# Driverless low-lift pallet truck, 1,500 kg

**Who and why**
- A regional health authority moves pallets through its central stores day and night, with few staff. It wants a truck that fetches, carries and sets down pallets by itself.
- It buys by public tender: each figure below is checked at acceptance. Its own technicians do repairs, including battery changes, with hand tools.

**Volume and maker**
- 300 trucks a year.
- The maker is a steel fabricator. It can't mill a whole welded frame, and big parts can't carry press or injection tooling.

**Pallets**
- 1,000 x 1,200 mm, entered at the 1,000 mm side. Outer blocks are 100 mm wide, the middle one 145 mm.
- 100 mm clear height above bottom boards 22 mm thick; on some pallets the boards cross the way in.
- 1,500 kg, load centre 600 mm from the pallet's near edge, up to 1,200 mm tall with its pallet.
- Lift the pallet at least 60 mm clear of the floor, within 5 s.

**Driving**
- At least 1.3 m/s loaded; short ramps of 4%.
- Turn within a radius of 1,500 mm.
- Find its way without wires or lines in the floor.

**Size**
- At most 1,850 long, 950 wide and 1,600 mm high; at most 450 kg.

**Duty**
- Six hours between charges, driving a fifth of the time, with 20 lifts an hour.
- Ten years of 250 days, 200 pallets a day.
- Indoors, dry concrete, 5 to 40 °C.

**Charging**
- Docks unattended at the existing 48 V, 30 A chargers: two spring contacts, 15 mm square, one 30 mm above the other, their middle 108 mm above the floor. The truck may stop 30 mm off line sideways.
- A flat truck must also be chargeable by hand.

**Safety**
- ISO 3691-4. People share the aisles.
- Stop buttons within reach from both sides.

# The design

**What has to fit under the pallet**

The pallet's deck starts 122 mm above the floor, and its outer blocks stand 800 mm apart. Everything that lifts must lie in that gap, with 1,500 kg over it. A counterbalanced truck is the first idea: no wheels under the load. But the load then hangs about 0.7 m beyond the front axle, and the length limit leaves a ballast arm of perhaps 0.5 m. That needs 2,100 kg of ballast against a limit of 450 kg. So the forks carry rollers well out towards their tips, and the truck lifts by pushing them down.

I set the forks 680 mm apart over their outer edges, each 170 wide, with the top at 82 mm lowered. At 540 across, only 27 mm would be left beside the middle block. At 680, even over the pivot pins' ends, I have 93 mm there and 56 mm at the outer blocks. The forks reach 1,167 mm beyond the heel plate, so the tips stay inside a 1,200 mm pallet. A stroke of 118 mm takes them to 200 mm, 78 mm above the deck's resting height.

**Raising tip and heel together**

One cylinder stands in the body and pushes the fork frame up. Two levers on a common 30 mm cross shaft tie frame to chassis, and two upper links keep the frame upright. A crank on each lever pushes a rod along its fork, and the rod swings a rocker with the rollers down. Because both ends rise equally, the cylinder sees just the weight: about 1,600 kg with the frame, 15.7 kN. On a 45 mm bore (1,590 mm²) that is 99 bar. The relief valve is sealed at 120 bar. At 3 l/min the rod moves 31 mm/s, so a lift takes 3.8 s.

An electric screw would also do it, but a ball screw runs back under load and needs a brake, and something else must limit overload. Here a shut valve holds the load and the relief valve limits it.

The rocker's pivot sits only 27 mm above the floor, with the rod's pin 31 mm above it. Swapping them, so that the rod pulls, puts the pivot at 58 mm. The rollers' axis would then have to end 139 mm below it, a little more than the rocker's whole length, so it couldn't reach. So the rod pushes. With 6.2 kN on one fork's rollers as the lift starts, it pushes with 6.2 x 134 / 31 = 27 kN. Two greased bushes of 20 x 20 at either end take 34 MPa. An M16 x 1.5 turnbuckle levels each tip from below. Its 13.7 mm neck sees 183 MPa in plain compression, and friction in the pins bends it as well, so it is quenched and tempered 42CrMo4.

Raised, one fork's rollers carry about 680 kg. A single 500 kg roller won't do, so each rocker has two in a free bogie, at about 340 kg each.

The pivot's housing hangs to 11 mm above the floor. Towards the heel its flank is a 15° ramp, so the fork slides over a bottom board as it withdraws. The tip side is steeper and relies on the rollers climbing the board first. But with a 100 mm board at the housing, only one roller is still up: the housing rises about 10 mm to 21, under the board's 22. The undersides of the rocker arms, which slope up towards the tip at about 3°, must slide up that last millimetre, which is to be tested.

**The forks' roots**

Each fork is a 6 mm top plate on two 10 mm side bars, all S355. I don't butt the fork against the heel plate and trust that weld. Two 15 mm cheeks run unbroken from over halfway up the heel plate to well inside the fork, and carry the cross shaft as well. I estimate 130 MPa at their welds. On a detail good for 100 MPa at two million cycles, that gives 2 x (100/130)³, about 0.9 million lifts. The brief asks for 10 x 250 x 200 = 0.5 million. But that class holds along a weld. At the cheeks' ends it is about 70, good for only 0.3 million at 130 MPa, so the stress there must be worked out before release.

**One wheel that drives and steers**

Two driven wheels on a fixed axle would steer without a slewing ring. But the load rollers can't turn either, and a truck can't pivot about two parallel axles at once: one pair would scrub. A single drive wheel that steers 90° either way lets the truck pivot about the point between the rollers. The body's front corner, even before rounding, then sweeps 1,324 mm.

The wheel is 210 mm, on a bought 22:1 gearbox with a 1.5 kW servo. At 3,000 rpm it runs 1.5 m/s. A 4% ramp with 1,888 kg takes 0.74 kN, and rolling at 2% takes 0.37 kN: 1.11 kN x 0.105 m = 117 N m. The motor gives 98 N m rated and 290 peak, so a ramp draws on its overload.

Grip matters as much. With the forks up, the load puts 2.2 kN on the drive wheel and the body about 2 kN. Two sprung castors steady the corners. Their four springs, at 16.5 N/mm and 12 mm set, take 0.8 kN away. I leave out the fork frame's share, as a load that leans back on a ramp takes about as much away. The remaining 3.4 kN at a friction of 0.4 gives 1.4 kN, which is enough.

Turning the wheel on the spot, where friction may reach 0.6, takes about 0.6 x 5 kN x 17.5 mm = 53 N m. A 400 W servo through 30:1 and a 5:1 gear pair gives 160 N m. A crossed-roller ring carries the wheel.

That ring and the gears need exact seats, and we can't mill a welded chassis. So the bridge that holds them is finished as a loose plate, then pinned and screwed between two upright webs. It takes no weld. Pivot holes are reamed in line after welding, through openings left in the webs.

**Seeing and being stopped**

A lifted load reaches 1,278 mm. The navigation lidar must look over it, so it stands on a 90 mm square mast with its window from 1,392 mm up. A safety scanner hangs in a slot across the nose. There is none at the fork end, where a pallet would blind it, so the truck backs in at no more than 0.3 m/s. That can still crush someone against a rack, so before release a safety-rated detector must watch the path behind the bare forks; where it can sit has to be worked out, and it will draw on the battery's small reserve. The slot also hides the flanks, which swing out as the truck pivots: they need detectors too. A pallet 1,000 mm wide and loaded to 1,278 hides a crouching person from body and mast, so the places where the truck sets one down need detectors of their own, which the buyer must agree to and which stop the truck before it touches anyone. Two stop buttons stand on the deck, one each side. Stops and scanner act through a safety controller that cuts drive torque, pump and lowering valve, and applies the brake.

From 1.5 m/s, 1.4 kN of grip stops 1,888 kg in about 1.5 m. Going down a 4% ramp it takes over 3 m, and the protective field must allow for that.

**Body and covers**

The skirt is 8 mm plate, because it meets door frames. The hood is vacuum-formed ABS: one raised tool suits 300 a year, where an injection mould this size doesn't. Frame plates are laser-cut and powder-coated after welding. With the forks down, the heel plate covers the openings in the body's rear wall. It passes body and mast at 25 mm or more, so fingers aren't trapped there.

**Power and cables**

A 48 V, 40 Ah lithium iron phosphate pack holds 1.92 kWh. Electronics take about 120 W, driving a fifth of the time at 740 W averages 148 W, and lifting adds 17 W. Six hours need 1.7 kWh.

Two copper bars, 86 x 24 mm, sit in the nose at the chargers' height and stay dead until the truck has docked. A socket on the deck charges a flat truck by hand.

The traction motor turns with the wheel, so its cables are coiled round it and open and close as it steers. The forks' lead hangs in a free loop at the heel, then runs in troughs inside the forks. The mast's cables run inside the tube.

**Putting it together**

The chassis gets castors, drive unit, steering motor, cylinder and pump. The linkage is built into the fork frame on the bench, and the frame is then pinned on from behind. Electrical plates, deck, battery, mast and hood follow. To change the battery, a technician unscrews the isolator's knob, two hood screws, three hatch screws and a clamp, pulls the plugs of the light strips and the battery, and slides the pack out sideways.

**Check against the brief**

- Pallet entry: met for width, by 56 mm, and height, by 40. Entering over cross boards is to be tested, because the rocker arms must slide up the last millimetre.
- Lift: met, 78 mm less a little sag in the forks, in 3.8 s, against 60 mm and 5 s.
- Speed: met hood first, 1.5 m/s against 1.3. Forks first it is 0.3 m/s, as there is no rear scanner.
- 4% ramp: torque and grip suffice; how long the motor bears it is to be tested.
- Turning radius: met, under 1,325 mm of 1,500.
- Navigation without floor marks: lidar sight over the load is met, by 114 mm; route-keeping is to be tested.
- Size: met, 1,642 x 838 x 1,452 mm over contacts, screw heads and lidar.
- Mass: 388 kg is an estimate, to be weighed.
- Six hours: on paper about a tenth is in hand with a new pack, less what the truck's detectors will draw. Worn to 80% it holds 1.54 kWh, a miss, so it must grow to over 45 Ah; to be tested.
- Ten years: not shown until the cheeks' ends are worked out; along their welds the estimate is above the need; to be tested on a lift rig.
- 5 to 40 °C: open; the heat under the closed hood has to be calculated before release.
- Chargers: met; a contact 30 mm off line still lands within its bar, with part of its face over a screw's head. Hand charging is met.
- Battery change with hand tools: met, though the pack weighs 24 kg. Other repairs aren't shown: bushes and bearings are pressed in, so hand pullers or ready-pressed spares must be chosen.
- Stop buttons on both sides: met, each 120 mm in from its side and 0.72 m up.
- ISO 3691-4: not met while nothing watches the path behind the forks or the flanks; the rest is to be assessed, with stopping distances on ramps first.

Two more weak spots are mine. The 11 mm under the forks' pivots won't forgive a bad floor joint when the forks are down. And the two M10 lifting eyes take 230 kg each only when pulled straight, so the truck must be craned on a spreader. Sooner or later someone will use a two-leg sling, so before release the eyes must become M12, and be set clear of the stop buttons, which their larger rings would almost touch. With the rings in line with a sling long enough to pass the mast, which keeps its legs well under 45°, they take 2 x 240 = 480 kg, against 388. The model still has the M10 eyes, close to the stop buttons, and it has no detector yet, either behind the forks, at the flanks or where pallets are set down.

design.py (build123d, millimetres) builds the pieces and their assembly, and ends with product, the parts list, where each made piece names the folder of its shop programs. Its other words: bodies: what moves as one, the first standing still; joins: how the copies of a body hold; joints: a tree, each at 0 in the pose drawn; flexible: thin and springy; stops: copies that meet at the end of a range; loops: pins that close a linkage; couples: gears, screws, belts and cables; rolls: how it runs on the floor; springs: their two ends; cables: drawn only; order: each copy with the way it comes from, and how far; show: about six seconds of the product at work; along: threaded on before the wire is fixed; carries: the load of its use; yearly: how many are made in a year; spec: the ratings, loads, sizes and flows of such a product; drives: what moves each axis; tools: tool points with their payload; unit: two parts of one bought reducer or screw. Part 1 of 5:

FILE: design.py
"""Autonomous low-lift pallet truck, 1500 kg.

x runs along the forks from the rear face of the body, z is up; the truck travels hood first, so -y is its left side.
Flat pieces are sketched in the coordinates of the plane that they stand in.
"""

from functools import cache
from math import acos, asin, atan2, cos, degrees, hypot, pi, radians, sin, sqrt, tan

from build123d import *


SIDES = (-1, 1)
UP, DOWN, FRONT, REAR, LEFT, RIGHT = (0, 0, 1), (0, 0, -1), (-1, 0, 0), (1, 0, 0), (0, -1, 0), (0, 1, 0)
CLEAR = {3: 3.4, 4: 4.5, 5: 5.5, 6: 6.6, 8: 9, 10: 11}  # clearance holes
SUNK = 2.24  # head of an ISO 10642 screw, in diameters
LEAD_IN = 0.5  # chamfer at the mouths of bores that take a pin, a bush or a spigot

# Body
HALF, NOSE, CORNER_X, NOSE_FLAT = 415, -420, -395, 140
SKIRT_T, SKIRT_Z, SKIRT_TOP, CORNER_R, NOSE_R = 8, 35, 178, 192, 992
INSIDE = HALF - SKIRT_T
PANEL_X, PANEL_TOP = -118, 653
DECK_Z, DECK_T, DECK_HALF, SHOULDER = 690, 4, 380, 34
PANEL_HOLES, NOSE_HOLES, HOLE_Z = [(-44, 282), (-26, 50), (-190, 50)], (-264, 0, 264), 50
DRAIN_X, ACCESS_D = -141, 38
CARRIER_W, CARRIER_H, CARRIER_T, CARRIER_Z = 152, 74, 8, 108
CARRIER_SCREWS = [(66 * a, 25 * b) for a in SIDES for b in SIDES]
BAR_L, BAR_W, BAR_T, BAR_SUNK, BAR_PITCH, BAR_SCREWS = 86, 24, 5, 3, 30, 54
BAR_SLEEVE_D, BAR_SLEEVE_L = 10, 6  # copper, from a bar to its lug: the joint is clamped metal to metal

# Chassis inside the body
FLOOR_T, FLOOR_BACK, FRAME_T = 15, -205, 8
FLOOR_Z = SKIRT_TOP - FLOOR_T
WEB_Y, WEB_T, WEB_X, WEB_FOOT = 150, 12, -312, 130
WEB_OUT = WEB_Y + WEB_T
RAIL_T, RAIL_X, RAIL_HALF = 12, PANEL_X + 3, 372
RAIL_Z = DECK_Z - DECK_T - RAIL_T
BULKHEAD_T, SHELF_Z = 8, 266
SHELF_TOP = SHELF_Z + FRAME_T
BEAM_W, BEAM_H, BEAM_Z = 50, 40, 226
CABLE_HOLE = (-285, 184)
SCANNER_BAR_T, SCANNER_BAR_H, SCANNER_BAR_SCREW = 6, 30, 4
ANCHOR, ANCHOR_H = 20, 30
TOOL_HOLE, HOSE_HOLE = 28, 36
FINGER = 25  # the least gap between the body and what rises behind it, ISO 13854
HATCH_Z = SHELF_Z - ANCHOR_H  # above it the right side panel is the battery's hatch
HATCH_SCREWS = [(-BULKHEAD_T - ANCHOR / 2, PANEL_TOP - ANCHOR_H / 2), *[(x, HATCH_Z + ANCHOR_H / 2) for x in (-BULKHEAD_T - ANCHOR / 2, -90)]]

# Hood
HOOD_WALL, BOW, BLEND, CREASE = 3.85, 2200, 18, 12
SHIELD = [(140, -417), (430, -408), (720, -374)]  # height, front
SHIELD_HALF, SHIELD_CORNER, COLLAR_X, COLLAR_CORNER = 403, 160, -404, 166
CROWN_X, CROWN_CORNER, TOP_X, TOP_DRAFT = -315, 140, -135, 1
SLOT_X, SLOT_END, SLOT_TOP, SLOT_EDGE, LEDGE_Z, LEDGE_WALL = -326, (-297, 450), 251, 8, 201, 3.3
LEDGE_STEP, LEDGE_BEVEL, LEDGE_RECESS = 3, 70, [(234, 150), (238, 210)]  # the trapezoid runs on across the ledge, its sides bevelled so that the tool draws
NOTCH = [(70, SLOT_TOP - 1, 18), (45, 287, 8)]
TRAPEZOID, TRAPEZOID_DEPTH = [(281, 150), (116, 539, 1)], 12
TONGUE, TONGUE_DEPTH = [(16, 328, 8), (40, 550)], 3
SCOOP = [(-500, 272), (-275, 382, 6), (-207, 900), (-500, 900)]
DIFFUSER_PLAY = 0.4
STRIP_W, STRIP_ENDS, SHOULDER_ENDS, DIFFUSER_T, LED_T = 16, (324, 537), [(262, 648), (352, 661)], 7, 2
SEAM, HOOD_SEAM, HOOD_SCREW, SLEEVE_L = 1, 2, (-133, 251), 4.5
HOOD_Z = SKIRT_TOP + HOOD_SEAM
# The hood stands on four buffers, 3 mm or more clear of the steel inside it; it is set to its seams, and clamped on rubber through two slots
HOOD_SLOT, HOOD_FLANGE, HOOD_SLEEVE_L, PAD_D, PAD_T = (13, 11), 18, 8, 20, 5  # the flange under each screw is wide enough to cover its slot
LEDGE_BUFFER, LEDGE_BUFFER_SIZE, TOP_BUFFER, TOP_BUFFER_SIZE = (-372, 170), (20, 20), (-142, WEB_Y + WEB_T / 2), (12, 12.7)
ISOLATOR_X, ISOLATOR_SCREW, BRACKET_T, KNOB_TRAVEL = -262, 24, 8, 6
ISOLATOR_Z, KNOB_HOLE, KNOB_H = RAIL_Z - 4, 40, 61
PLUNGER_D, PLUNGER_L = 16, 24

# Forks
FORK_L, FORK_W, FORK_Y, FORK_TOP, FORK_DEPTH, FORK_T = 1220, 170, 255, 82, 45, 6
FORK_Z, FORK_UNDER = FORK_TOP - FORK_DEPTH, FORK_TOP - FORK_T
SIDE_BAR_T, TAPER_X, TIP_HALF, TIP_R = 10, 1098, 58, 8
WINDOW_X, WINDOW_L, WINDOW_W, TRANSPORT_X = 876, 180, 80, 1065  # either roller rises into the window as the bogie tilts
TIP_SENSOR_X, TIP_SENSOR_Z, TAB_T = 1203, 57, 6  # the lens stands in the hole of the nose
HEEL_X, HEEL_T, HEEL_TOP, CROSS_W = 38, 15, 680, 60  # it covers the openings of the body, and passes body and mast at more than a finger's gap
GUSSET_TOP, GUSSET_TAIL, GUSSET_FULL, GUSSET_TOE = 400, 300, 170, 8  # the cheeks run up the heel plate and into the forks, and taper out
CONDUIT_W, CONDUIT_WALL, CONDUIT_SLOT, CONDUIT_ENDS = 8, 1.5, 5, (HEEL_X + 10, 1050)  # an angle on the outer side bar, open under the fork's plate
CONDUIT_Y, CONDUIT_Z = FORK_Y + FORK_W / 2 - SIDE_BAR_T - CONDUIT_W, FORK_UNDER - CONDUIT_SLOT - CONDUIT_W  # its corner
PALLET_SENSOR, JUNCTION = (-55, 105), (-90, 320)  # y, z on the heel plate; the sensor faces the pallet's deck, lowered or lifted
JUNCTION_SIZE, JUNCTION_PORTS, LEAD_OUT, RIB_HOLE_Z = (44, 60, 26), 14, 16, 200

# Lift linkage, as x and z
STROKE, ARM_RUN, LINK_RISE = 118, 116, 332
SHAFT = (-60, 85)
LEVER_PIVOT = (SHAFT[0] - ARM_RUN, SHAFT[1] + STROKE / 2)
LINK_FORK, LINK_CHASSIS = (SHAFT[0], SHAFT[1] + LINK_RISE), (LEVER_PIVOT[0], LEVER_PIVOT[1] + LINK_RISE)
ROCKER, RAMP = (728, 27), 15  # the lobe under the rocker's pin slides over a pallet's bottom boards on a ramp of this angle
ROD_END = (ROCKER[0] - 10, ROCKER[1] + 31)
CRANK = (SHAFT[0] - 21.5, ROD_END[1])  # tip and heel rise together within 1 mm
ROLLER_D, ROLLER_W, ROLLER_PITCH = 74, 70, 94
BOGIE = (862, ROLLER_D / 2)
CYLINDER_FOOT, CYLINDER_L = (SHAFT[0], 290), 238
CYLINDER_HEAD = (SHAFT[0], CYLINDER_FOOT[1] + CYLINDER_L)
PIN_D, PIN_PLAY, PIN_TIGHT, PIN_HEAD, PIN_TAIL, PIN_RIM, BUSH_D = 20, 0.04, 0.04, 3, 5.5, 2.5, 23
PIN_FLOAT, PIN_SHIM_T = 1.4, 1.2  # a pin's length over its lugs, for the tolerance of plate, weld and powder; a shim of 0.1 to 2.5 under the head takes it up
GROOVES = {20: (19, 1.3), 16: (15.2, 1.1)}  # diameter and width, DIN 471
SHAFT_D, SHAFT_L, SHAFT_BUSH_D, HUB_R = 30, 636, 34, 30
SHAFT_CHAMFER, SHAFT_THREAD, SHAFT_WASHER_T, CLOCK_D, CLOCK_R, CLOCK_DEPTH = 1.5, 26, 3, 4, 10, 6
LEVER_T, LUG_T, LUG_GAP, CHEEK_T, CHEEK_Y = 25, 12, 30, 15, 45
LUG_Y, CLEVIS_GRIP = (LUG_GAP + LUG_T) / 2, LUG_GAP + 2 * LUG_T
CLEVIS_L, CLEVIS_H, CLEVIS_R, ROD_FREE, ROD_H = 110, 16, 16, 60, 25
# Each rod pushes with 27 kN at most: two greased bushes of 20 x 20 at either end bear it at 34 MPa
EYE_R, EYE_T, EYE_L, ROD_HEAD_L, ROD_HEAD_W, ROD_HEAD_FREE = 15, 20, 85, 50, 54, 40
CRANK_GRIP, CRANK_R, CRANK_SCREW_L = LUG_GAP + 2 * EYE_T, 20, 10
CRANK_WAY = Vector(CRANK[0] - SHAFT[0], CRANK[1] - SHAFT[1]).normalized()
NIPPLE_R, NIPPLE_BOSS, NIPPLE_THREAD, OIL_HOLE = 20, 14, 4.5, 4  # a nipple's seat from the pin's axis, and its width
ADJUSTER_D, ADJUSTER_L, ADJUSTER_GAP, ADJUSTER_THREAD = 16, 90, 40, 32  # M16 x 1.5, right and left: a sixth of a turn sets the fork's tip by 2.2
ADJUSTER_FLATS, ADJUSTER_HEX, ADJUSTER_RELIEF, ADJUSTER_NECK = 24, 12, 3, 13.7  # reliefs to DIN 76
ROD_HEAD_X = ROD_END[0] - ROD_HEAD_FREE - ROD_HEAD_L
ROD_BAR_X = ROD_HEAD_X - ADJUSTER_GAP
LINK_T, LINK_Y = 15, 133
LINK_GRIP = WEB_OUT - LINK_Y
LINK_LUG_Y = LINK_Y + LINK_T - LINK_GRIP
TUBE_D, TUBE_WALL, TUBE_L, ARM_Y = 32, 5, 145, 49.5
ARM_HEEL = 8  # a rocker arm's saddle reaches under its tube, and ends this far behind the tube's axis
TRUNNION_D, TRUNNION_BUSH_D, TRUNNION_GRIP = 16, 18, 2 * (ARM_Y + LUG_T)  # the bogie's pin
BOGIE_T, BOGIE_W, BOGIE_Y, BEARING_D, BEARING_W = 10, 36, 37, 47, 14
BOGIE_SWING, DOWEL_D, DOWEL_L = (-75, 16), 8, 22  # one spring dowel in each rocker arm ends the swing both ways
DOWEL_ANGLE = radians(90 - sum(BOGIE_SWING) / 2)
DOWEL_R = ((BOGIE_W + DOWEL_D) / 2 + 0.02) / sin(DOWEL_ANGLE + radians(BOGIE_SWING[0]))
DOWEL = (BOGIE[0] + DOWEL_R * cos(DOWEL_ANGLE), BOGIE[1] + DOWEL_R * sin(DOWEL_ANGLE))
AXLE_D, AXLE_SEAT, AXLE_THREAD, AXLE_SPIGOT = 25, 20.01, 18, 16
SPIGOT_L, SPIGOT_SEAT, SPIGOT_PLAY = 3.5, 4, 0.04  # a spigot, and the depth of its counterbore
LIFT_SWITCHES, SWITCH_L = [(-100, 416), (-100, 536)], 18  # the upper link covers one in the last 4 mm of each stroke
CYLINDER_BORE, CYLINDER_WALL, CYLINDER_FLOOR, GLAND_Z = 45, 5, 40, 186
BREATHER_D, BREATHER_Z = 3, GLAND_Z - 2  # vents the room over the piston, and stays above its seal
PORT_Z, PORT_Y, PORT_D, PORT_DEPTH, PORT_PITCH = 45, -48, 13.16, 12, 1.337  # G1/4
HOSE_D, HOSE_R, HOSE_END_L, ELBOW_REACH, ELBOW_DROP = 13, 80, 45, 24, 40  # DN6 to EN 857, which bends to R75

# Drive unit
STEER_X, WHEEL_D, WHEEL_W, WHEEL_BOLTS = -222, 210, 70, 33
SPUR_RATIO, BEVEL_RATIO, COLUMN_Y = 4, 5.5, 63
RING_Z, RING_H, RING_BORE, RING_D, RING_INNER_R, RING_OUTER_R, RING_SINK = 336, 25, 90, 210, 56, 93.5, 8.6
RING_TOP, RING_SEAT, RING_PLAY = RING_Z + RING_H, 2, 0.05
BRIDGE_Z, BRIDGE_T, BRIDGE_BORE = RING_TOP - RING_SEAT, 20, 158
BRIDGE_TOP = BRIDGE_Z + BRIDGE_T
BRIDGE_SCREWS, BRIDGE_DOWELS = [[(x, BRIDGE_Z + BRIDGE_T / 2) for x in row] for row in ((-294, -200, -122), (-250, -150))]  # through each web
BRIDGE_THREAD, BRIDGE_DOWEL_L = 22, 24
TRAY_R, STOP_PIN_D, STOP_PIN_L, STOP_PIN_R, STEER_STOP = 58, 16, 60, 116, 95  # the gearbox's tray meets a pin 5 degrees past either lock
STOP_PIN_HOLE = STOP_PIN_D - 0.02  # P7: the m6 pin hangs from the bridge by its press fit
STOP_PIN_ANGLE = STEER_STOP + degrees(acos((STOP_PIN_R**2 + COLUMN_Y**2 - (TRAY_R + STOP_PIN_D / 2) ** 2) / (2 * STOP_PIN_R * COLUMN_Y)))
MODULE, GEAR_TEETH, PINION_TEETH, BACKLASH, GEARHEAD_RATIO = 2, 100, 20, 0.1, 30
GEAR_HUB_D, GEAR_HUB_H, GEAR_W, GEAR_SINK, GEAR_BORE, GEAR_SPIGOT = 134, 24, 20, 9, 80, 5
MOTOR_PILOT, MOTOR_RECESS, MOTOR_BOLTS, MOTOR_THREAD = 95, 3.5, 57.5, 14  # flange 100 of a servo motor
MOTOR_Z = RING_TOP + GEAR_HUB_H + GEAR_W
PINION_W, PINION_BORE, PINION_ANGLE = 22, 16, 225
PINION_R = MODULE * (GEAR_TEETH + PINION_TEETH) / 2
PINION_Z, SPACER_L, MOUNT_T, GEARHEAD_PILOT = MOTOR_Z - GEAR_W - 1, 32, 10, 40
SPACER_D, SPACER_BORE, SPACER_SPIGOT = 18, 8.5, 12
GEARHEAD_Z = BRIDGE_TOP + SPACER_L + MOUNT_T
MOUNT_POSTS, GEARHEAD_SCREWS = [(8, -48), (8, 48), (47, 0)], [(28 * a, 28 * b) for a in SIDES for b in SIDES]
SERVO_FLANGE, SERVO_PILOT, SERVO_BOLTS = 60, 50, 35
HOME_Y = 118
GUARD_R, GUARD_LOBE, GUARD_WALL, GUARD_H, GUARD_DRAFT, GUARD_EARS = 105, 26, 3, 31, 2, 121
LOOP_CLIP, COIL_CLIP_X, CLIP_T, CLIP_REACH = (-160, 540), -235, 1.2, 8  # where the cables that move are held
# Each cable of the traction motor is coiled round it: its diameter, the height of its clip, the coil's radius, top and turns, and the height of its plug
COILS = {"motor": (13, 530, 66, 530, 2.75, 445), "brake": (6, 566, 62, 568, 1.25, 554), "encoder": (6, 588, 50, 597, 1.25, 582)}
# From lock to lock the motor's coil lies between radii 54 and 79; the motor is 50, and the steering motor stands at 89 and beyond
COIL_START = 15  # degrees
SERVO_PLUGS = {"motor": (38, 80), "encoder": (36, 106)}  # radius and height

# Castors
CASTOR, CASTOR_H, CASTOR_D, CASTOR_TRAIL = (-285, 283), 108, 80, 36
CASTOR_BOLTS = [(40 * a, 30 * b) for a in SIDES for b in SIDES]
CASTOR_PLATE_T, GUIDE_Y, GUIDE_D, GUIDE_L, GUIDE_BUSH_D, GUIDE_FLANGE, BUMP = 10, 62, 16, 60, 22, 3, 10
GUIDE_Z, GUIDE_BORE = CASTOR_H + CASTOR_PLATE_T, GUIDE_D + 0.3  # the play takes up the bush's closing and the error in the guides' pitch
SPRING_D, SPRING_WIRE, SPRING_COILS, SPRING_FREE = 32, 3.5, 4, 54
SPRING_L = FLOOR_Z - GUIDE_FLANGE - GUIDE_Z

# Deck and mast
EYE, STOP, KEY_SWITCH, RESET, DECK_SCREW = (-35, 342), (-38, 295), (-40, -236), (-26, 182), (-100, 305)
CHARGE_SOCKET, CHARGE_SOCKET_D = (KEY_SWITCH[0], -KEY_SWITCH[1]), 24
SPARE_HOLES, SWITCH_HOLE = [(-28, -187), (-28, -145)], 22.5
MAST_X, MAST_W, MAST_WALL, MAST_R, FOOT_T, MAST_TOP = -35, 90, 5, 7, 8, 1300
MAST_Z, MAST_FRONT = DECK_Z + FOOT_T, MAST_X - MAST_W / 2
MAST_SCREWS = [(x, 62 * s) for x in (-66, -24) for s in SIDES]
CAP_T, NECK_T, HEAD_T, SHIM_T, SEAT_T = 10, 12, 12, 1, 8
HEAD_Z = MAST_TOP + CAP_T + NECK_T
SEAT_Z = HEAD_Z + HEAD_T + SHIM_T
NECK_SCREWS = [(x, 14 * s) for x in (-42, -24) for s in SIDES]
LIDAR_X, LIDAR_W, LIDAR_R, LIDAR_BASE, LIDAR_LID, LIDAR_CABLE_X = -100, 92, 10, 49, 7, -64
LIDAR_WAY, LIDAR_SOCKET_L = 18, 10  # the way for its M12 plug, which is 15 across
LIDAR_SCREWS = [(LIDAR_X + 30 * a, 30 * b) for a in SIDES for b in SIDES]
LEVEL_SCREWS = [(x, 55 * s) for x in (-166, -90) for s in SIDES]
HEAD_HALF, HEAD_NOTCH, HEAD_NOTCH_DEPTH = 70, (-79, -49), 13  # where a finger lifts the seat
CAP_HALF, CAP_FRONT, CAP_THREAD = 68, MAST_FRONT - 4, 6
MAST_PORT_W = 30  # a notch under the cap
SPOT_X, SPOT_Z, SPOT_W, SPOT_H, SPOT_DEPTH, YOKE_T, YOKE_H, YOKE_SCREW = -146, 1237, 156, 50, 44, 4, 26, 24
SPOT_PIVOT_X = SPOT_X + 30
SCREEN_HOLE, SPOT_HOLE = 20, 12  # for cables
SIDE_LAMP_Z, HEAD_SCREW_Z, MAST_PORT_Z, SOCKET_X, SOCKET_Z, SCREEN_HOLE_Z = 1245, 1213, 1289, -60, 768, 847
SCREEN, SCREEN_TILT, SCREEN_W, SCREEN_H, SCREEN_DEPTH, VESA = (-192, 867), 13.5, 262, 188, 44, 75
CLASP_T, CLASP_Z, CLASP_TOP, CLASP_SCREWS = 2, 802, 958, [(-50, 936), (-50, 824)]
CRADLE_X, CRADLE_Z, REST_Z = -10, 935, 802

# Battery, power pack and electrical plates
BATTERY, BATTERY_SIZE, BATTERY_LIP = (-118, 277), (208, 160, 340), 14
BATTERY_POSTS = {"CAN": (-84, -50), "plus": (-84, -10), "minus": (-84, 30)}
CLAMP_X, CLAMP_W, CLAMP_T, CLAMP_OUT = -180, 50, 2, 23
PACK_Y, PACK_Z, PACK_SCREW, PACK_HALF = -300, 448, 30, 55
PACK_PORTS = {"oil": (3, 57, 10), "valve": (-80, -18, 24), "motor": (-85, 0, 125), "coil": (-85, 0, 95)}
GAUGE_PORT, GAUGE_L = (-32, 45, 10), 48  # G1/4, on the cylinder's side of the check valve
PLATE_X, PLATE_T, PLATE_OUT, PLATE_TOP, PLATE_FLANGE = -232, 4, 375, 590, 30
PLATE_SCREWS = [(PLATE_X - 19, z) for z in (SHELF_TOP + 10, PLATE_TOP - 10)]  # under and over the units, where a driver reaches them
BOARD, BOARD_W, BOARD_H, BOARD_T, STANDOFF = (-312, 354), 110, 150, 1.6, 8
BOARD_SCREWS = [(a * (BOARD_W / 2 - 5), b * (BOARD_H / 2 - 5)) for a in SIDES for b in (-1, 0, 1)]
SCANNER_Z, SCANNER_W, SCANNER_H, SCANNER_SCREW, SCANNER_PEG, SCANNER_PLUG_Z = 268, 60, 32, 22, 4, 10
SCANNER_FOOT, SCANNER_WINDOW_R, SCANNER_WINDOW = 4, 9, (37, 201.5, 287.5)  # the hood's opening, which passes over it: half width, bottom, top
SCANNER_X = WEB_X - SCANNER_BAR_T - SCANNER_FOOT
SOCKET_H, FLANGE_T = 6, 3
SAFETY_PORTS = {
    17: ("supply", "lift", "forks", "reset", "traction", "left stop"),
    0: ("CAN", "scanner", "steering", "contactor", "pilot", "right stop"),
    -17: ("home", "pressure", "steering encoder", "brake", "encoder"),
}
# Each unit: its middle (y, z), its case (width, height, depth) and its sockets (across, up)
UNITS = {
    "traction drive": ((226, 500), (90, 140, 50), {"supply": (-25, -50), "motor": (-25, 30), "CAN": (25, -10), "enable": (25, 10)}),
    "converter": ((326, 525), (85, 90, 35), {"plus": (20, -25), "minus": (-5, -25), "out": (20, -5), "key": (20, 25)}),
    "main contactor": ((206, 358), (50, 70, 50), {"in": (10, 20), "tap": (-10, 20), "out": (-10, -20), "coil": (10, -20)}),
    "charge contactor": ((264, 358), (50, 70, 50), {"in": (10, -20), "out": (-10, 20), "coil": (10, 20)}),
    "fuse": ((312, 400), (30, 80, 30), {"in": (0, 25), "out": (0, 7), "socket": (0, -11), "charge": (0, -29)}),
    "control fuse": ((312, 310), (24, 36, 22), {"in": (0, -8), "out": (0, 8)}),
    "distributor": ((352, 372), (32, 150, 22), {name: (0, 18 * k - 63) for k, name in enumerate(("plus", "charge", "pump", "steering", "traction", "converter", "socket", "minus"))}),
    "computer": ((-228, 505), (110, 130, 42), {"supply": (35, -45), "CAN": (10, -45), "network": (35, 45)}),
    "network": ((-303, 525), (36, 90, 40), {"supply": (0, -35), "computer": (0, -15), "lidar": (0, 10), "screen": (0, 30)}),
    "safety": ((-349, 520), (52, 110, 30), {name: (u, 18 * k - 45) for u, row in SAFETY_PORTS.items() for k, name in enumerate(row)}),
    "steering drive": ((-214, 355), (66, 110, 35), {"supply": (-18, -35), "motor": (-18, 35), "CAN": (15, -35), "enable": (15, 35)}),
}
HORN, HORN_PLUG = (-175, -215), (-30, 14)
# The plugs of the input/output board, in four rows
BOARD_PLUGS = {
    name: (-36 + 18 * k, y)
    for y, row in ((56, ("24 V", "computer", "network", "safety", "safety CAN")), (40, ("computer CAN", "traction CAN", "steering CAN", "battery CAN", "pendant")), (-42, ("valve", "pump", "charge", "spot", "side lamp")), (-58, ("strips", "horn", "lift enable", "low", "high")))
    for k, name in enumerate(row)
}


# ---------------------------------------------------------------- sketching and placing


def outline(points, grow=0.0):
    """A polygon; a third number rounds that corner."""
    with BuildSketch() as sketch:
        Polygon(*[p[:2] for p in points], align=None)
        for x, y, r in (p for p in points if len(p) == 3):
            fillet(sketch.vertices().sort_by_distance((x, y))[0], r)
        if grow:
            offset(amount=grow, kind=Kind.INTERSECTION)
    return sketch.sketch


def both(points):
    """Half an outline and its mirror image about the second axis."""
    return [*points, *[(-p[0], *p[1:]) for p in points[::-1]]]


def both_sides(points):
    """Half an outline and its mirror image about the first axis."""
    return [*points, *[(p[0], -p[1], *p[2:]) for p in points[::-1]]]


def folded(points, thickness):
    """The section of a sheet that lies to the left of a line; a third number is the inside radius of a bend."""
    at = [Vector(*p[:2]) for p in points]
    run = [(b - a).normalized() for a, b in zip(at, at[1:])]
    near, far = [], []
    for point, p, a, b in zip(points, at, [run[0], *run], [*run, run[-1]]):
        q = p + Vector(-a.Y - b.Y, a.X + b.X) * (thickness / (1 + a.dot(b)))
        outside = thickness * (a.cross(b).Z > 0)
        near.append((p.X, p.Y, *[r + outside for r in point[2:]]))
        far.append((q.X, q.Y, *[r + thickness - outside for r in point[2:]]))
    return outline(near + far[::-1])


def arm(a, ra, b, rb):
    """Two eyes and the tangents between them."""
    way, turn = atan2(b[1] - a[1], b[0] - a[0]), acos((ra - rb) / hypot(b[0] - a[0], b[1] - a[1]))
    with BuildSketch() as sketch:
        Polygon(*[(c[0] + r * cos(way + s * turn), c[1] + r * sin(way + s * turn)) for c, r, s in ((a, ra, -1), (b, rb, -1), (b, rb, 1), (a, ra, 1))], align=None)
        for centre, r in ((a, ra), (b, rb)):
            with Locations(centre):
                Circle(r)
    return sketch.sketch


def holes(d, *points):
    with Locations(*points):
        Circle(d / 2, mode=Mode.SUBTRACT)


def window(x0, x1, y0, y1, r, mode=Mode.SUBTRACT):
    with Locations(((x0 + x1) / 2, (y0 + y1) / 2)):
        RectangleRounded(x1 - x0, y1 - y0, r, mode=mode)


def block(x0, x1, y0, y1, z0, z1, mode=Mode.ADD):
    with Locations((x0, y0, z0)):
        Box(x1 - x0, y1 - y0, z1 - z0, align=Align.MIN, mode=mode)


def peg(d, length, at=(0, 0, 0), way=UP, mode=Mode.ADD):
    with Locations(aim(at, way)):
        Cylinder(d / 2, length, align=(Align.CENTER, Align.CENTER, Align.MIN), mode=mode)


def bore(d, length, at=(0, 0, 0), way=UP):
    peg(d, length, at, way, Mode.SUBTRACT)


def blind_plain(d, length, at, way):
    """A hole that ends in the point of its drill."""
    bore(d, length, at, way)
    with Locations(aim(Vector(at) + Vector(way) * length, way)):
        Cone(d / 2, 0, 0.3 * d, align=(Align.CENTER, Align.CENTER, Align.MIN), mode=Mode.SUBTRACT)


def blind(d, length, at, way):
    """A tapped hole that ends in the point of its tap drill."""
    bore(d, length, at, way)
    blind_plain(d - PITCH[d], length + 2 * PITCH[d], at, way)


def lead_ins(part, *diameters):
    """Chamfers both mouths of the bores of these diameters."""
    chamfer([e for e in part.edges().filter_by(GeomType.CIRCLE) if e.is_closed and any(abs(2 * e.radius - d) < 0.01 for d in diameters)], LEAD_IN)


def seat(d, depth, at, way):
    """A counterbore with a lead-in, for a spigot."""
    bore(d, depth, at, way)
    with Locations(aim(at, way)):
        Cone(d / 2 + LEAD_IN, d / 2, LEAD_IN, align=(Align.CENTER, Align.CENTER, Align.MIN), mode=Mode.SUBTRACT)


def countersinks(d, z, points):
    with Locations(*[(x, y, z) for x, y in points]):
        CounterSinkHole(CLEAR[d] / 2, SUNK * d / 2, counter_sink_angle=90)


def turned(profile, axis=Axis.Z):
    """Revolves (radius, height) points."""
    revolve((Plane.XZ if axis == Axis.Z else Plane.XY) * outline(profile), axis)


def around(r, count, start=0.0, centre=(0, 0)):
    return [(centre[0] + r * cos(radians(start + 360 * k / count)), centre[1] + r * sin(radians(start + 360 * k / count))) for k in range(count)]


def aim(at, way):
    """Places a piece with its z axis along way."""
    return Location(Plane(at, x_dir=(0, 1, 0) if abs(Vector(way).X) > 0.9 else (1, 0, 0), z_dir=way))


def upright(y, thickness):
    """Places a plate that is sketched in x and z, with its middle at y."""
    return Pos(0, y + thickness / 2, 0) * Rot(90, 0, 0)


def across(x):
    """Places a plate that is sketched in y and z, with its front face at x."""
    return Location(Plane.YZ.offset(x))


def on_axis(point, y):
    return (point[0], y, point[1])


def on_plate(y, z, out=0.0):
    """Places a unit on an electrical plate, facing forward."""
    return Location(Plane((PLATE_X - out, y, z), x_dir=LEFT, z_dir=FRONT))


PITCH = {3: 0.5, 4: 0.7, 5: 0.8, 6: 1, 8: 1.25, 10: 1.5, 12: 1.75, ADJUSTER_D: 1.5}
STEERING_PLACE = Pos(STEER_X, 0) * Rot(0, 0, PINION_ANGLE) * Pos(PINION_R, 0)
SCREEN_PLACE = Location(Plane(on_axis(SCREEN, 0), x_dir=LEFT, z_dir=(-cos(radians(SCREEN_TILT)), 0, sin(radians(SCREEN_TILT)))))
CLASP_PLACE = SCREEN_PLACE * Pos(0, 0, -SCREEN_DEPTH) * Rot(-90, 0, 0)
PINION_AT, POSTS = tuple(STEERING_PLACE.position)[:2], [tuple((STEERING_PLACE * Pos(p)).position)[:2] for p in MOUNT_POSTS]
RING_OUTER_BOLTS, RING_INNER_BOLTS = around(RING_OUTER_R, 12, 15), around(RING_INNER_R, 12)
GUARD_SCREWS = around(GUARD_EARS, 3, 60, (STEER_X, 0))
LOOP_CLIP_SCREW = (LOOP_CLIP[0], LOOP_CLIP[1] - 5 / 2 - CLIP_REACH)
COIL_CLIP_SCREWS = [(COIL_CLIP_X, z - d / 2 - CLIP_REACH) for d, z, *_ in COILS.values()]
STOP_PINS = [around(STOP_PIN_R, 1, 90 + s * STOP_PIN_ANGLE, (STEER_X, 0))[0] for s in SIDES]
GUIDES = [(CASTOR[0], s * CASTOR[1] + k * GUIDE_Y) for s in SIDES for k in SIDES]
CLAMP_SCREWS = [(CLAMP_X, BATTERY[1] + s * (BATTERY_SIZE[1] / 2 + CLAMP_OUT)) for s in SIDES]
HORN_SCREWS = [(HORN[0] + 32 * s, HORN[1]) for s in SIDES]
BAR_SCREW_POINTS = [(a * BAR_SCREWS / 2, b * BAR_PITCH / 2) for b in SIDES for a in SIDES]
BAR_STUDS, BAR_BOLTS = BAR_SCREW_POINTS[1::2], BAR_SCREW_POINTS[::2]  # the studs carry the cable lugs


def unit_screws(size):
    return [(0, s * (size[1] / 2 + 5)) for s in SIDES]


# ---------------------------------------------------------------- chassis


def skirt_line(inset=0.0):
    return [(0, HALF - inset), (CORNER_X + inset, HALF - inset, CORNER_R), (NOSE + inset, NOSE_FLAT, NOSE_R)]


def make_skirt():
    """One rolled plate: the skirt, the left side panel, and the foot of the right one."""
    with BuildPart() as skirt:
        extrude(Plane.XY.offset(SKIRT_Z) * folded(both_sides(skirt_line()), SKIRT_T), PANEL_TOP - SKIRT_Z)
        block(2 * NOSE, PANEL_X, -2 * HALF, 2 * HALF, SKIRT_TOP, DECK_Z, Mode.SUBTRACT)
        block(PANEL_X, 0, 0, 2 * HALF, HATCH_Z, DECK_Z, Mode.SUBTRACT)
        with BuildSketch(Plane.XZ):
            with Locations(SHAFT):
                Circle(ACCESS_D / 2)  # the cross shaft is drawn out through it
            with Locations(*PANEL_HOLES):
                Circle(3)
            with Locations((DRAIN_X, HOLE_Z)):
                SlotOverall(20, 10)
        extrude(amount=HALF, both=True, mode=Mode.SUBTRACT)
        with BuildSketch(Plane.YZ.offset(NOSE)):
            with Locations((0, CARRIER_Z)):
                RectangleRounded(CARRIER_W + 1, CARRIER_H + 1, 4.5)
            with Locations(*[(y, HOLE_Z) for y in NOSE_HOLES]):
                Circle(3)
        extrude(amount=3 * SKIRT_T, mode=Mode.SUBTRACT)
    return skirt.part


def make_battery_hatch():
    """The right side panel; with it and the hood off, the battery slides out sideways on its shelf"""
    with BuildPart() as hatch:
        with BuildSketch():
            Polygon((0, HATCH_Z + SEAM), (-PANEL_X, HATCH_Z + SEAM), (-PANEL_X, PANEL_TOP), (0, PANEL_TOP), align=None)
            holes(6, *[(-x, z) for x, z in PANEL_HOLES if z > HATCH_Z])
        extrude(amount=SKIRT_T)
        countersinks(6, SKIRT_T, [(-x, z) for x, z in HATCH_SCREWS])
    return hatch.part


def make_floor():
    with BuildPart() as floor:
        with BuildSketch():
            add(outline(both_sides([(FLOOR_BACK, HALF), *[(x, y, r + SKIRT_T) for x, y, r in skirt_line()[1:]]]), -SKIRT_T - 0.2))
            add(outline(both_sides([(FLOOR_BACK, WEB_OUT), (WEB_X, WEB_OUT), (WEB_X, 125, 10), (-366, 60, 30)])), mode=Mode.SUBTRACT)  # the drive unit turns in it
            with Locations((FLOOR_BACK - SKIRT_T - 0.2, 0)):
                add(outline(both_sides([(SKIRT_T + 0.2, INSIDE - 0.2), (0, INSIDE - 0.2)])))
            with Locations((FLOOR_BACK - 10, 0)):
                Rectangle(20, 2 * WEB_OUT, mode=Mode.SUBTRACT)
            holes(GUIDE_BUSH_D, *GUIDES)
            with Locations(CABLE_HOLE):
                SlotOverall(50, 22, mode=Mode.SUBTRACT)
        extrude(amount=FLOOR_T)
        lead_ins(floor, GUIDE_BUSH_D)
    return floor.part


@cache
def make_web():
    with BuildPart() as web:
        with BuildSketch():
            add(outline([(WEB_X, WEB_FOOT, 10), (-100, WEB_FOOT, 10), (-100, BEAM_Z, 10), (-BULKHEAD_T, BEAM_Z), (-BULKHEAD_T, RAIL_Z), (-200, RAIL_Z), (-200, ISOLATOR_Z), (-290, ISOLATOR_Z), (WEB_X, 645)]))
            window(-238, -160, 645, DECK_Z, 10)  # cables
            window(-285, -150, 595, 630, 15)
            window(-125, -28, 590, 655, 15)
            window(-297, -268, 400, 570, 12)
            window(-78, -28, LINK_FORK[1] - 20, LINK_FORK[1] + STROKE + 20, 20)  # the upper link's pin rises in it
            holes(HOSE_HOLE, (SHAFT[0], CYLINDER_FOOT[1] + PORT_Z))
            holes(TOOL_HOLE, CYLINDER_FOOT)  # drill, reamer and pin reach the cylinder's lugs through it
            window(LEVER_PIVOT[0] - TOOL_HOLE / 2, LEVER_PIVOT[0] + TOOL_HOLE / 2, WEB_FOOT - TOOL_HOLE, LEVER_PIVOT[1] + TOOL_HOLE / 2, 12)  # and the levers' lugs through this
            holes(PIN_D, LINK_CHASSIS)
            holes(12, *LIFT_SWITCHES)
            holes(CLEAR[10], *BRIDGE_SCREWS)
            holes(DOWEL_D, *BRIDGE_DOWELS)
            holes(6, *PLATE_SCREWS)
            holes(4, LOOP_CLIP_SCREW, *COIL_CLIP_SCREWS)
        extrude(amount=WEB_T)
        lead_ins(web, PIN_D)
        blind(6, 12, (ISOLATOR_X, ISOLATOR_Z, WEB_T / 2), LEFT)
        blind(6, 12, (WEB_X, SCANNER_Z + SCANNER_BAR_SCREW, WEB_T / 2), REAR)
    return web.part


@cache
def make_bulkhead():
    """One half of the body's rear wall; the forks, the link lugs and the cylinder's head rise in its steps, a finger's gap clear of them."""
    top, step = RAIL_Z + RAIL_T, LINK_FORK[1] + STROKE + 30 + FINGER
    centre, outer = CLEVIS_GRIP / 2 + FINGER + 3, FORK_Y + CHEEK_Y + CHEEK_T + FINGER + 1
    with BuildPart() as wall:
        with BuildSketch():
            add(outline([(outer, SKIRT_Z), (INSIDE, SKIRT_Z), (INSIDE, PANEL_TOP + 4), (INSIDE - top + PANEL_TOP + 4, top, 6), (centre, top), (centre, step, 8), (137, step, 8), (137, SHELF_Z, 8), (outer, SHELF_Z, 8)]))
            holes(CLEAR[8], *[(-PACK_Y + s * PACK_SCREW, PACK_Z) for s in SIDES])
        extrude(amount=BULKHEAD_T)
    return wall.part


@cache
def make_shelf():
    with BuildPart() as shelf:
        with BuildSketch():
            add(outline([(-BULKHEAD_T, WEB_OUT), (-BULKHEAD_T, INSIDE), (-145, INSIDE), (-160, 392), (-255, 392, 40), (-310, 358), (-310, WEB_OUT)]))
            holes(26, *GUIDES[2:])  # the castor's guide screws go in through them
            with Locations(CABLE_HOLE):
                SlotOverall(34, 22, mode=Mode.SUBTRACT)
            holes(6, *CLAMP_SCREWS)
            holes(4, *[(x, -y) for x, y in HORN_SCREWS])
        extrude(amount=FRAME_T)
    return shelf.part


def make_rail():
    """Lies under the deck and takes its screws, the mast's and the lifting eyes."""
    with BuildPart() as rail:
        with BuildSketch():
            add(outline(both_sides([(-72, 42, 5), (-BULKHEAD_T, 42), (-BULKHEAD_T, RAIL_HALF), (RAIL_X, RAIL_HALF - 4, 8)])[::-1]))
            holes(42, *[(STOP[0], s * STOP[1]) for s in SIDES])
            holes(32, KEY_SWITCH)
            holes(36, CHARGE_SOCKET)
            holes(27, *SPARE_HOLES)
            with Locations(RESET):
                RectangleRounded(44, 32, 12, mode=Mode.SUBTRACT)
            holes(10, *[(EYE[0], s * EYE[1]) for s in SIDES])
            holes(8, *MAST_SCREWS)
            holes(6, *[(DECK_SCREW[0], s * DECK_SCREW[1]) for s in SIDES])
        extrude(amount=RAIL_T)
    return rail.part


def make_bridge():
    """A faced recess under it centres the slewing ring, and counterbores on top locate the gearhead's spacers: they fix the gears' centres.

    It is finished as a loose plate and takes no weld: pinned and screwed between the webs, it spaces them while the chassis is welded.
    """
    with BuildPart() as bridge:
        with BuildSketch():
            add(outline(both_sides([(-105, WEB_Y), (-340, WEB_Y, 10), (-366, 80, 20)])))
            holes(BRIDGE_BORE, (STEER_X, 0))
            holes(22, PINION_AT)
            holes(8, *[(STEER_X + x, y) for x, y in RING_OUTER_BOLTS], *POSTS)
            holes(12, (STEER_X, HOME_Y))
            holes(6, *GUARD_SCREWS)
            holes(STOP_PIN_HOLE, *STOP_PINS)
        extrude(amount=BRIDGE_T)
        lead_ins(bridge, STOP_PIN_HOLE)
        seat(RING_D + RING_PLAY, RING_SEAT, (STEER_X, 0, 0), UP)
        for x, y in POSTS:
            seat(SPACER_SPIGOT, SPIGOT_SEAT, (x, y, BRIDGE_T), DOWN)
        for s in SIDES:
            for x, _ in BRIDGE_SCREWS:
                blind(10, BRIDGE_THREAD, (x, s * WEB_Y, BRIDGE_T / 2), (0, -s, 0))
            for x, _ in BRIDGE_DOWELS:
                blind_plain(DOWEL_D, BRIDGE_DOWEL_L - WEB_T + 2, (x, s * WEB_Y, BRIDGE_T / 2), (0, -s, 0))
    return bridge.part


def make_cylinder_beam():
    with BuildPart() as beam:
        Box(BEAM_W, 2 * WEB_Y, BEAM_H)
    return beam.part


@cache
def make_cylinder_lug():
    x, z = CYLINDER_FOOT
    with BuildPart() as lug:
        with BuildSketch():
            add(outline([(x - 21, BEAM_Z + BEAM_H), (x + 21, BEAM_Z + BEAM_H), (x + 21, z + 21, 19), (x - 21, z + 21, 19)]))
            holes(PIN_D, CYLINDER_FOOT)
        extrude(amount=LUG_T)
        lead_ins(lug, PIN_D)
    return lug.part


@cache
def make_lever_lug():
    """Hooks under the floor and props the shelf."""
    x, z = LEVER_PIVOT
    with BuildPart() as lug:
        with BuildSketch():
            add(outline([(-255, FLOOR_Z), (-255, 150), (x - 10, z - 24, 20), (x + 24, z - 24, 22), (x + 24, SHELF_Z), (FLOOR_BACK, SHELF_Z), (FLOOR_BACK, FLOOR_Z)]))
            holes(PIN_D, LEVER_PIVOT)
        extrude(amount=LUG_T)
        lead_ins(lug, PIN_D)
    return lug.part


def make_scanner_bar():
    """Carries the scanner on two pegs, and closes the hood's opening behind it."""
    half, top = WEB_OUT + 4, SCANNER_BAR_H / 2
    lobe, foot = SCANNER_WINDOW[0] + 5, SCANNER_WINDOW[1] - 5 - SCANNER_Z
    with BuildPart() as bar:
        with BuildSketch():
            add(outline(both([(lobe, foot, 8), (lobe, -top, 8), (half, -top, 3), (half, top, 3)])))
            window(-7, 7, SCANNER_PLUG_Z - 14, 2 * top, 3)  # the scanner's plug
            holes(CLEAR[6], *[(s * (WEB_Y + WEB_T / 2), SCANNER_BAR_SCREW) for s in SIDES])
            holes(4, *[(s * SCANNER_SCREW, -8) for s in SIDES])
            holes(SCANNER_PEG + 0.1, *[(s * SCANNER_SCREW, 6) for s in SIDES])
        extrude(amount=SCANNER_BAR_T)
    return bar.part


@cache
def make_hood_anchor():
    """Takes a screw of the hood or of the battery's hatch."""
    with BuildPart() as anchor:
        Box(ANCHOR, ANCHOR, ANCHOR_H)
        bore(6, ANCHOR, (0, -ANCHOR / 2, 0), RIGHT)
    return anchor.part


def make_contact_frame():
    with BuildPart() as frame:
        with BuildSketch():
            RectangleRounded(CARRIER_W + 18, CARRIER_H + 18, 6)
            RectangleRounded(110, 64, 8, mode=Mode.SUBTRACT)
            holes(5, *CARRIER_SCREWS)
        extrude(amount=FRAME_T)
    return frame.part


def make_contact_carrier():
    with BuildPart() as carrier:
        with BuildSketch():
            RectangleRounded(CARRIER_W, CARRIER_H, 4)
        extrude(amount=CARRIER_T)
        with BuildSketch(Plane.XY.offset(CARRIER_T)):
            with GridLocations(0, BAR_PITCH, 1, 2):
                RectangleRounded(BAR_L + 0.4, BAR_W + 0.4, 5.2)
        extrude(amount=-BAR_SUNK, mode=Mode.SUBTRACT)
        for d, points in ((CLEAR[5], BAR_BOLTS), (BAR_SLEEVE_D + 0.2, BAR_STUDS)):
            with Locations(*points):
                Hole(d / 2)
        countersinks(5, CARRIER_T, CARRIER_SCREWS)
    return carrier.part


@cache
def make_charging_bar():
    with BuildPart() as bar:
        with BuildSketch():
            RectangleRounded(BAR_L, BAR_W, 5)
        extrude(amount=BAR_T)
        countersinks(5, BAR_T, [(s * BAR_SCREWS / 2, 0) for s in SIDES])
    return bar.part


def make_deck():
    with BuildPart() as deck:
        extrude(Plane.YZ * folded(both([(DECK_HALF + SHOULDER, -SHOULDER), (DECK_HALF, 0, DECK_T)]), DECK_T), PANEL_X + 0.5)
        with BuildSketch():
            window(-72, -12, -41, 41, 5, Mode.ADD)  # the mast's cables
            for d, points in ((SWITCH_HOLE, [KEY_SWITCH, RESET, *SPARE_HOLES, *[(STOP[0], s * STOP[1]) for s in SIDES]]), (CHARGE_SOCKET_D + 0.5, [CHARGE_SOCKET]), (CLEAR[10], [(EYE[0], s * EYE[1]) for s in SIDES]), (CLEAR[8], MAST_SCREWS), (CLEAR[6], [(DECK_SCREW[0], s * DECK_SCREW[1]) for s in SIDES])):
                with Locations(*points):
                    Circle(d / 2)
        extrude(amount=-DECK_T, mode=Mode.SUBTRACT)
    return deck.part


def make_isolator_bracket():
    """Bears a fist on the isolator's knob."""
    with BuildPart() as bracket:
        with BuildSketch():
            RectangleRounded(44, 2 * WEB_OUT + 8, 6)
            holes(12, (0, 0))
        extrude(amount=BRACKET_T)
        countersinks(5, BRACKET_T, [(0, s * ISOLATOR_SCREW) for s in SIDES])
        countersinks(6, BRACKET_T, [(0, s * (WEB_Y + WEB_T / 2)) for s in SIDES])
    return bracket.part


def electrical_plate(side):
    """Faces forward in a side bay, with its flange on the web."""
    line = [(PLATE_X - PLATE_FLANGE, WEB_OUT), (PLATE_X + PLATE_T, WEB_OUT, PLATE_T), (PLATE_X + PLATE_T, PLATE_OUT)]
    with BuildPart() as plate:
        extrude(Plane.XY.offset(SHELF_TOP) * folded([(p[0], side * p[1], *p[2:]) for p in line][::side], PLATE_T), PLATE_TOP - SHELF_TOP)
        for point in PLATE_SCREWS:
            bore(CLEAR[6], PLATE_T, on_axis(point, side * WEB_OUT), (0, side, 0))
        for (y, z), size, _ in UNITS.values():
            for u, v in unit_screws(size) * (y * side > 0):
                bore(4, PLATE_T, (PLATE_X, y - u, z + v), REAR)
        for u, v in BOARD_SCREWS * (side < 0):
            bore(3, PLATE_T, (PLATE_X, BOARD[0] - u, BOARD[1] + v), REAR)
    return plate.part


def make_power_plate():
    return electrical_plate(1)


def make_control_plate():
    return electrical_plate(-1)


def make_io_board():
    with BuildPart() as board:
        with BuildSketch():
            Rectangle(BOARD_W, BOARD_H)
            holes(3.2, *BOARD_SCREWS)
        extrude(amount=BOARD_T)
    return board.part


@cache
def make_battery_clamp():
    """Reaches over the lip of the battery's case; the origin is its screw."""
    step = CLAMP_OUT - 11
    with BuildPart() as clamp:
        extrude(Plane.YZ * folded([(-10, 0), (step, 0, CLAMP_T), (step, BATTERY_LIP, CLAMP_T), (CLAMP_OUT - 0.5, BATTERY_LIP)], CLAMP_T), CLAMP_W / 2, both=True)
        bore(CLEAR[6], CLAMP_T)
    return clamp.part


# ---------------------------------------------------------------- hood


def plan(front, half, corner, draft, inset=0.0):
    """A bowed front between two sides that close in toward it, seen from above."""

    def side(x):
        return half - inset / cos(radians(draft)) + (x - PANEL_X) * tan(radians(draft))

    x = front
    for _ in range(12):  # where the bow meets the side
        x = front + BOW - sqrt((BOW - inset) ** 2 - side(x) ** 2)
    with BuildSketch() as sketch:
        with BuildLine():
            ThreePointArc((x, side(x)), (front + inset, 0), (x, -side(x)))
            Polyline((x, -side(x)), (0, -side(0)), (0, side(0)), (x, side(x)))
        make_face()
        fillet(sketch.vertices().group_by(Axis.X)[0], corner - inset)
    return sketch.sketch


def flare(plane, points, depth, angle, grow=0.0):
    """An outline that widens by an angle as it leaves its plane."""
    start = grow / cos(radians(angle))
    with BuildPart() as body:
        loft([plane * outline(points, start), plane.offset(depth) * outline(points, start + abs(depth) * tan(radians(angle)))], ruled=True)
    return body.part


@cache
def shield(inset):
    """The hood's front, which leans back toward the top, and its upright flanks."""
    with BuildPart() as body:
        loft([Plane.XY.offset(z) * plan(x, SHIELD_HALF, SHIELD_CORNER, 2.5, inset) for z, x in SHIELD])
    return body.part


@cache
def crown(inset):
    """The top, and the bevel of 45 degrees all round it."""
    with BuildPart() as body:
        loft([Plane.XY.offset(DECK_Z + rise) * plan(CROWN_X, DECK_HALF, CROWN_CORNER, 11, rise + inset * sqrt(2)) for rise in (-150, 10)], ruled=True)
        extrude(body.faces().sort_by(Axis.Z)[0], 380)
        split(bisect_by=Plane((TOP_X, 0, DECK_Z - inset), z_dir=(-tan(radians(TOP_DRAFT)), 0, 1)), keep=Keep.BOTTOM)
    return body.part


def slot_wall(inset):
    """What lies behind the scanner's slot, whose wall is swept back toward the sides."""
    with BuildPart() as body:
        extrude(outline(both_sides([(0, SLOT_END[1]), SLOT_END, (SLOT_X, WEB_OUT + 20, 600)]), -inset), 400, dir=UP)
    return body.part


def between(part, first, second):
    """The edges of a part that lie on the skins of two solids."""
    skins = first.shell(), second.shell()
    return [e for e in part.edges() if all(skin.distance_to(e @ 0.4) < 0.01 for skin in skins)]

@cache
def hood_body(inset):
    """All that the hood encloses: its outside at inset 0, the forming tool at the wall's thickness."""
    scoop = flare(Plane.XZ.offset(330), SCOOP, 100, 35, inset)
    trapezoid = flare(Plane.YZ.offset(-372), both(TRAPEZOID), -58, 45, inset)
    with BuildPart() as collar:  # stands proud of the flanks, behind and under a crease
        flank = extrude(Plane.XY.offset(150) * plan(COLLAR_X, HALF, COLLAR_CORNER, 1, inset), 560)
        add([scoop, scoop.mirror(Plane.XZ)], mode=Mode.SUBTRACT)
        block(2 * NOSE, -200, -331, 331, 0, 2 * DECK_Z, Mode.SUBTRACT)
        fillet([e for side in (scoop, scoop.mirror(Plane.XZ)) for e in between(collar.part, flank, side) if e.center().Z < 700], CREASE - inset)
    with BuildPart() as tongue:
        wall = add(flare(Plane.YZ.offset(-430), both(TONGUE), 60, 45, -inset))
        add(shield(TONGUE_DEPTH + inset), mode=Mode.INTERSECT)
        fillet([e for e in between(tongue.part, wall, shield(TONGUE_DEPTH + inset)) if e.center().Z < 500], CREASE - inset)
    with BuildPart() as recess:
        add(trapezoid)
        add(shield(TRAPEZOID_DEPTH + inset), mode=Mode.SUBTRACT)
    with BuildPart() as slot:  # the scanner looks out of it
        add(flare(Plane.YZ.offset(SLOT_END[0] + 10), both([(SLOT_END[1] - 10, 100), (SLOT_END[1] - 10, SLOT_TOP - 1), *NOTCH]), -150, 2, inset))
        add(slot_wall(inset), mode=Mode.SUBTRACT)
        fillet([e for f in slot.faces() if f.normal_at().X > 0.9 for e in f.edges() if e.bounding_box().min.Z > LEDGE_Z], SLOT_EDGE / 2 + inset)
    with BuildPart() as body:
        add([shield(inset), collar.part])
        add(crown(inset), mode=Mode.INTERSECT)
        fillet([e for e in body.faces().sort_by(Axis.Z)[-1].edges() if e.center().X < -1], BLEND - inset)
        fillet([e for e in between(body.part, shield(inset), crown(inset)) if e.center().X < -1 and e.center().Z > 600], BLEND - inset)
        add(recess.part, mode=Mode.SUBTRACT)
        fillet([e for e in between(body.part, shield(inset), trapezoid) if e.center().Z > LEDGE_Z], CREASE - inset)
        add(tongue.part)
        add(slot.part, mode=Mode.SUBTRACT)
        skin = slot.part.shell()
        edges = [e for f in body.faces() if f.bounding_box().max.Z < 300 and skin.distance_to(f.position_at(0.5, 0.5)) < 0.001 for e in f.edges()]
        fillet([e for e in edges if sum(e.is_same(k) for k in edges) == 1 and e.bounding_box().max.Z > 160], SLOT_EDGE - inset)
    return body.part


def light_slot(side, width):
    """The opening of a light strip, seen from the front: side 0 is the one in the tongue."""
    a, b = [(side * y, z) for y, z in SHOULDER_ENDS] if side else [(0, z) for z in STRIP_ENDS]
    with BuildPart() as slot:
        extrude(Plane.YZ.offset(NOSE - 10) * arm(a, width / 2, b, width / 2), 240 if side else 80)
    return slot.part


def light_layer(side, width, near, far):
    """What lies in a light's opening between two depths under the hood's skin."""
    outer, inner = (crown(near), crown(far)) if side else (shield(TONGUE_DEPTH + near), shield(TONGUE_DEPTH + far))
    with BuildPart() as layer:
        add(light_slot(side, width))
        add(outer, mode=Mode.INTERSECT)
        add(inner, mode=Mode.SUBTRACT)
    return layer.part


def make_hood():
    outer, inner = hood_body(0), hood_body(HOOD_WALL)
    with BuildPart() as hood:
        add(outer)
        add(inner, mode=Mode.SUBTRACT)
        split(bisect_by=Plane.YZ.offset(PANEL_X - HOOD_SEAM), keep=Keep.BOTTOM)
        split(bisect_by=Plane.XY.offset(HOOD_Z))
        add([light_slot(s, STRIP_W) for s in (-1, 0, 1)], mode=Mode.SUBTRACT)
        with BuildSketch(Plane.YZ.offset(SLOT_X - 6)):  # the scanner stays on the chassis when the hood comes off
            window(-SCANNER_WINDOW[0], SCANNER_WINDOW[0], *SCANNER_WINDOW[1:], SCANNER_WINDOW_R, Mode.ADD)
        extrude(amount=12, mode=Mode.SUBTRACT)
        bore(KNOB_HOLE, 12, (ISOLATOR_X, 0, DECK_Z), DOWN)  # the isolator's knob is pushed into it
        with BuildSketch(Plane.XZ):
            with Locations(HOOD_SCREW):
                SlotOverall(*HOOD_SLOT)
        extrude(amount=HALF + 1, both=True, mode=Mode.SUBTRACT)
    return hood.part


def ledge_body(inset):
    def sections(depth):
        """The recess runs out in the chamfer."""
        rows = [(SKIRT_TOP - 20, depth - 0.5), (LEDGE_Z - 8 + 0.9 * depth - 0.4 * inset, depth + 1.5), (LEDGE_Z - inset, 0.1 * depth + 9.5 - 0.6 * inset)]
        return [Plane.XY.offset(z) * plan(NOSE, HALF - 2, CORNER_R - 4, 1, step + inset) for z, step in rows]

    full, sunk = sections(0), sections(LEDGE_STEP)
    with BuildPart() as body:
        loft(full, ruled=True)
        add(flare(Plane.YZ.offset(-365), both(LEDGE_RECESS), -70, LEDGE_BEVEL, inset), mode=Mode.SUBTRACT)
        loft(sunk, ruled=True)
    return body.part


def make_ledge():
    with BuildPart() as ledge:
        add(ledge_body(0))
        add(ledge_body(LEDGE_WALL), mode=Mode.SUBTRACT)
        add(slot_wall(-0.1), mode=Mode.SUBTRACT)
        split(bisect_by=Plane.XY.offset(HOOD_Z))
    return ledge.part


def make_front_diffuser():
    return light_layer(0, STRIP_W - DIFFUSER_PLAY, 0, DIFFUSER_T)


@cache
def make_left_diffuser():
    return light_layer(-1, STRIP_W - DIFFUSER_PLAY, 0, DIFFUSER_T)


def make_right_diffuser():
    with BuildPart() as diffuser:
        add(mirror(make_left_diffuser(), Plane.XZ, mode=Mode.PRIVATE))
    return diffuser.part
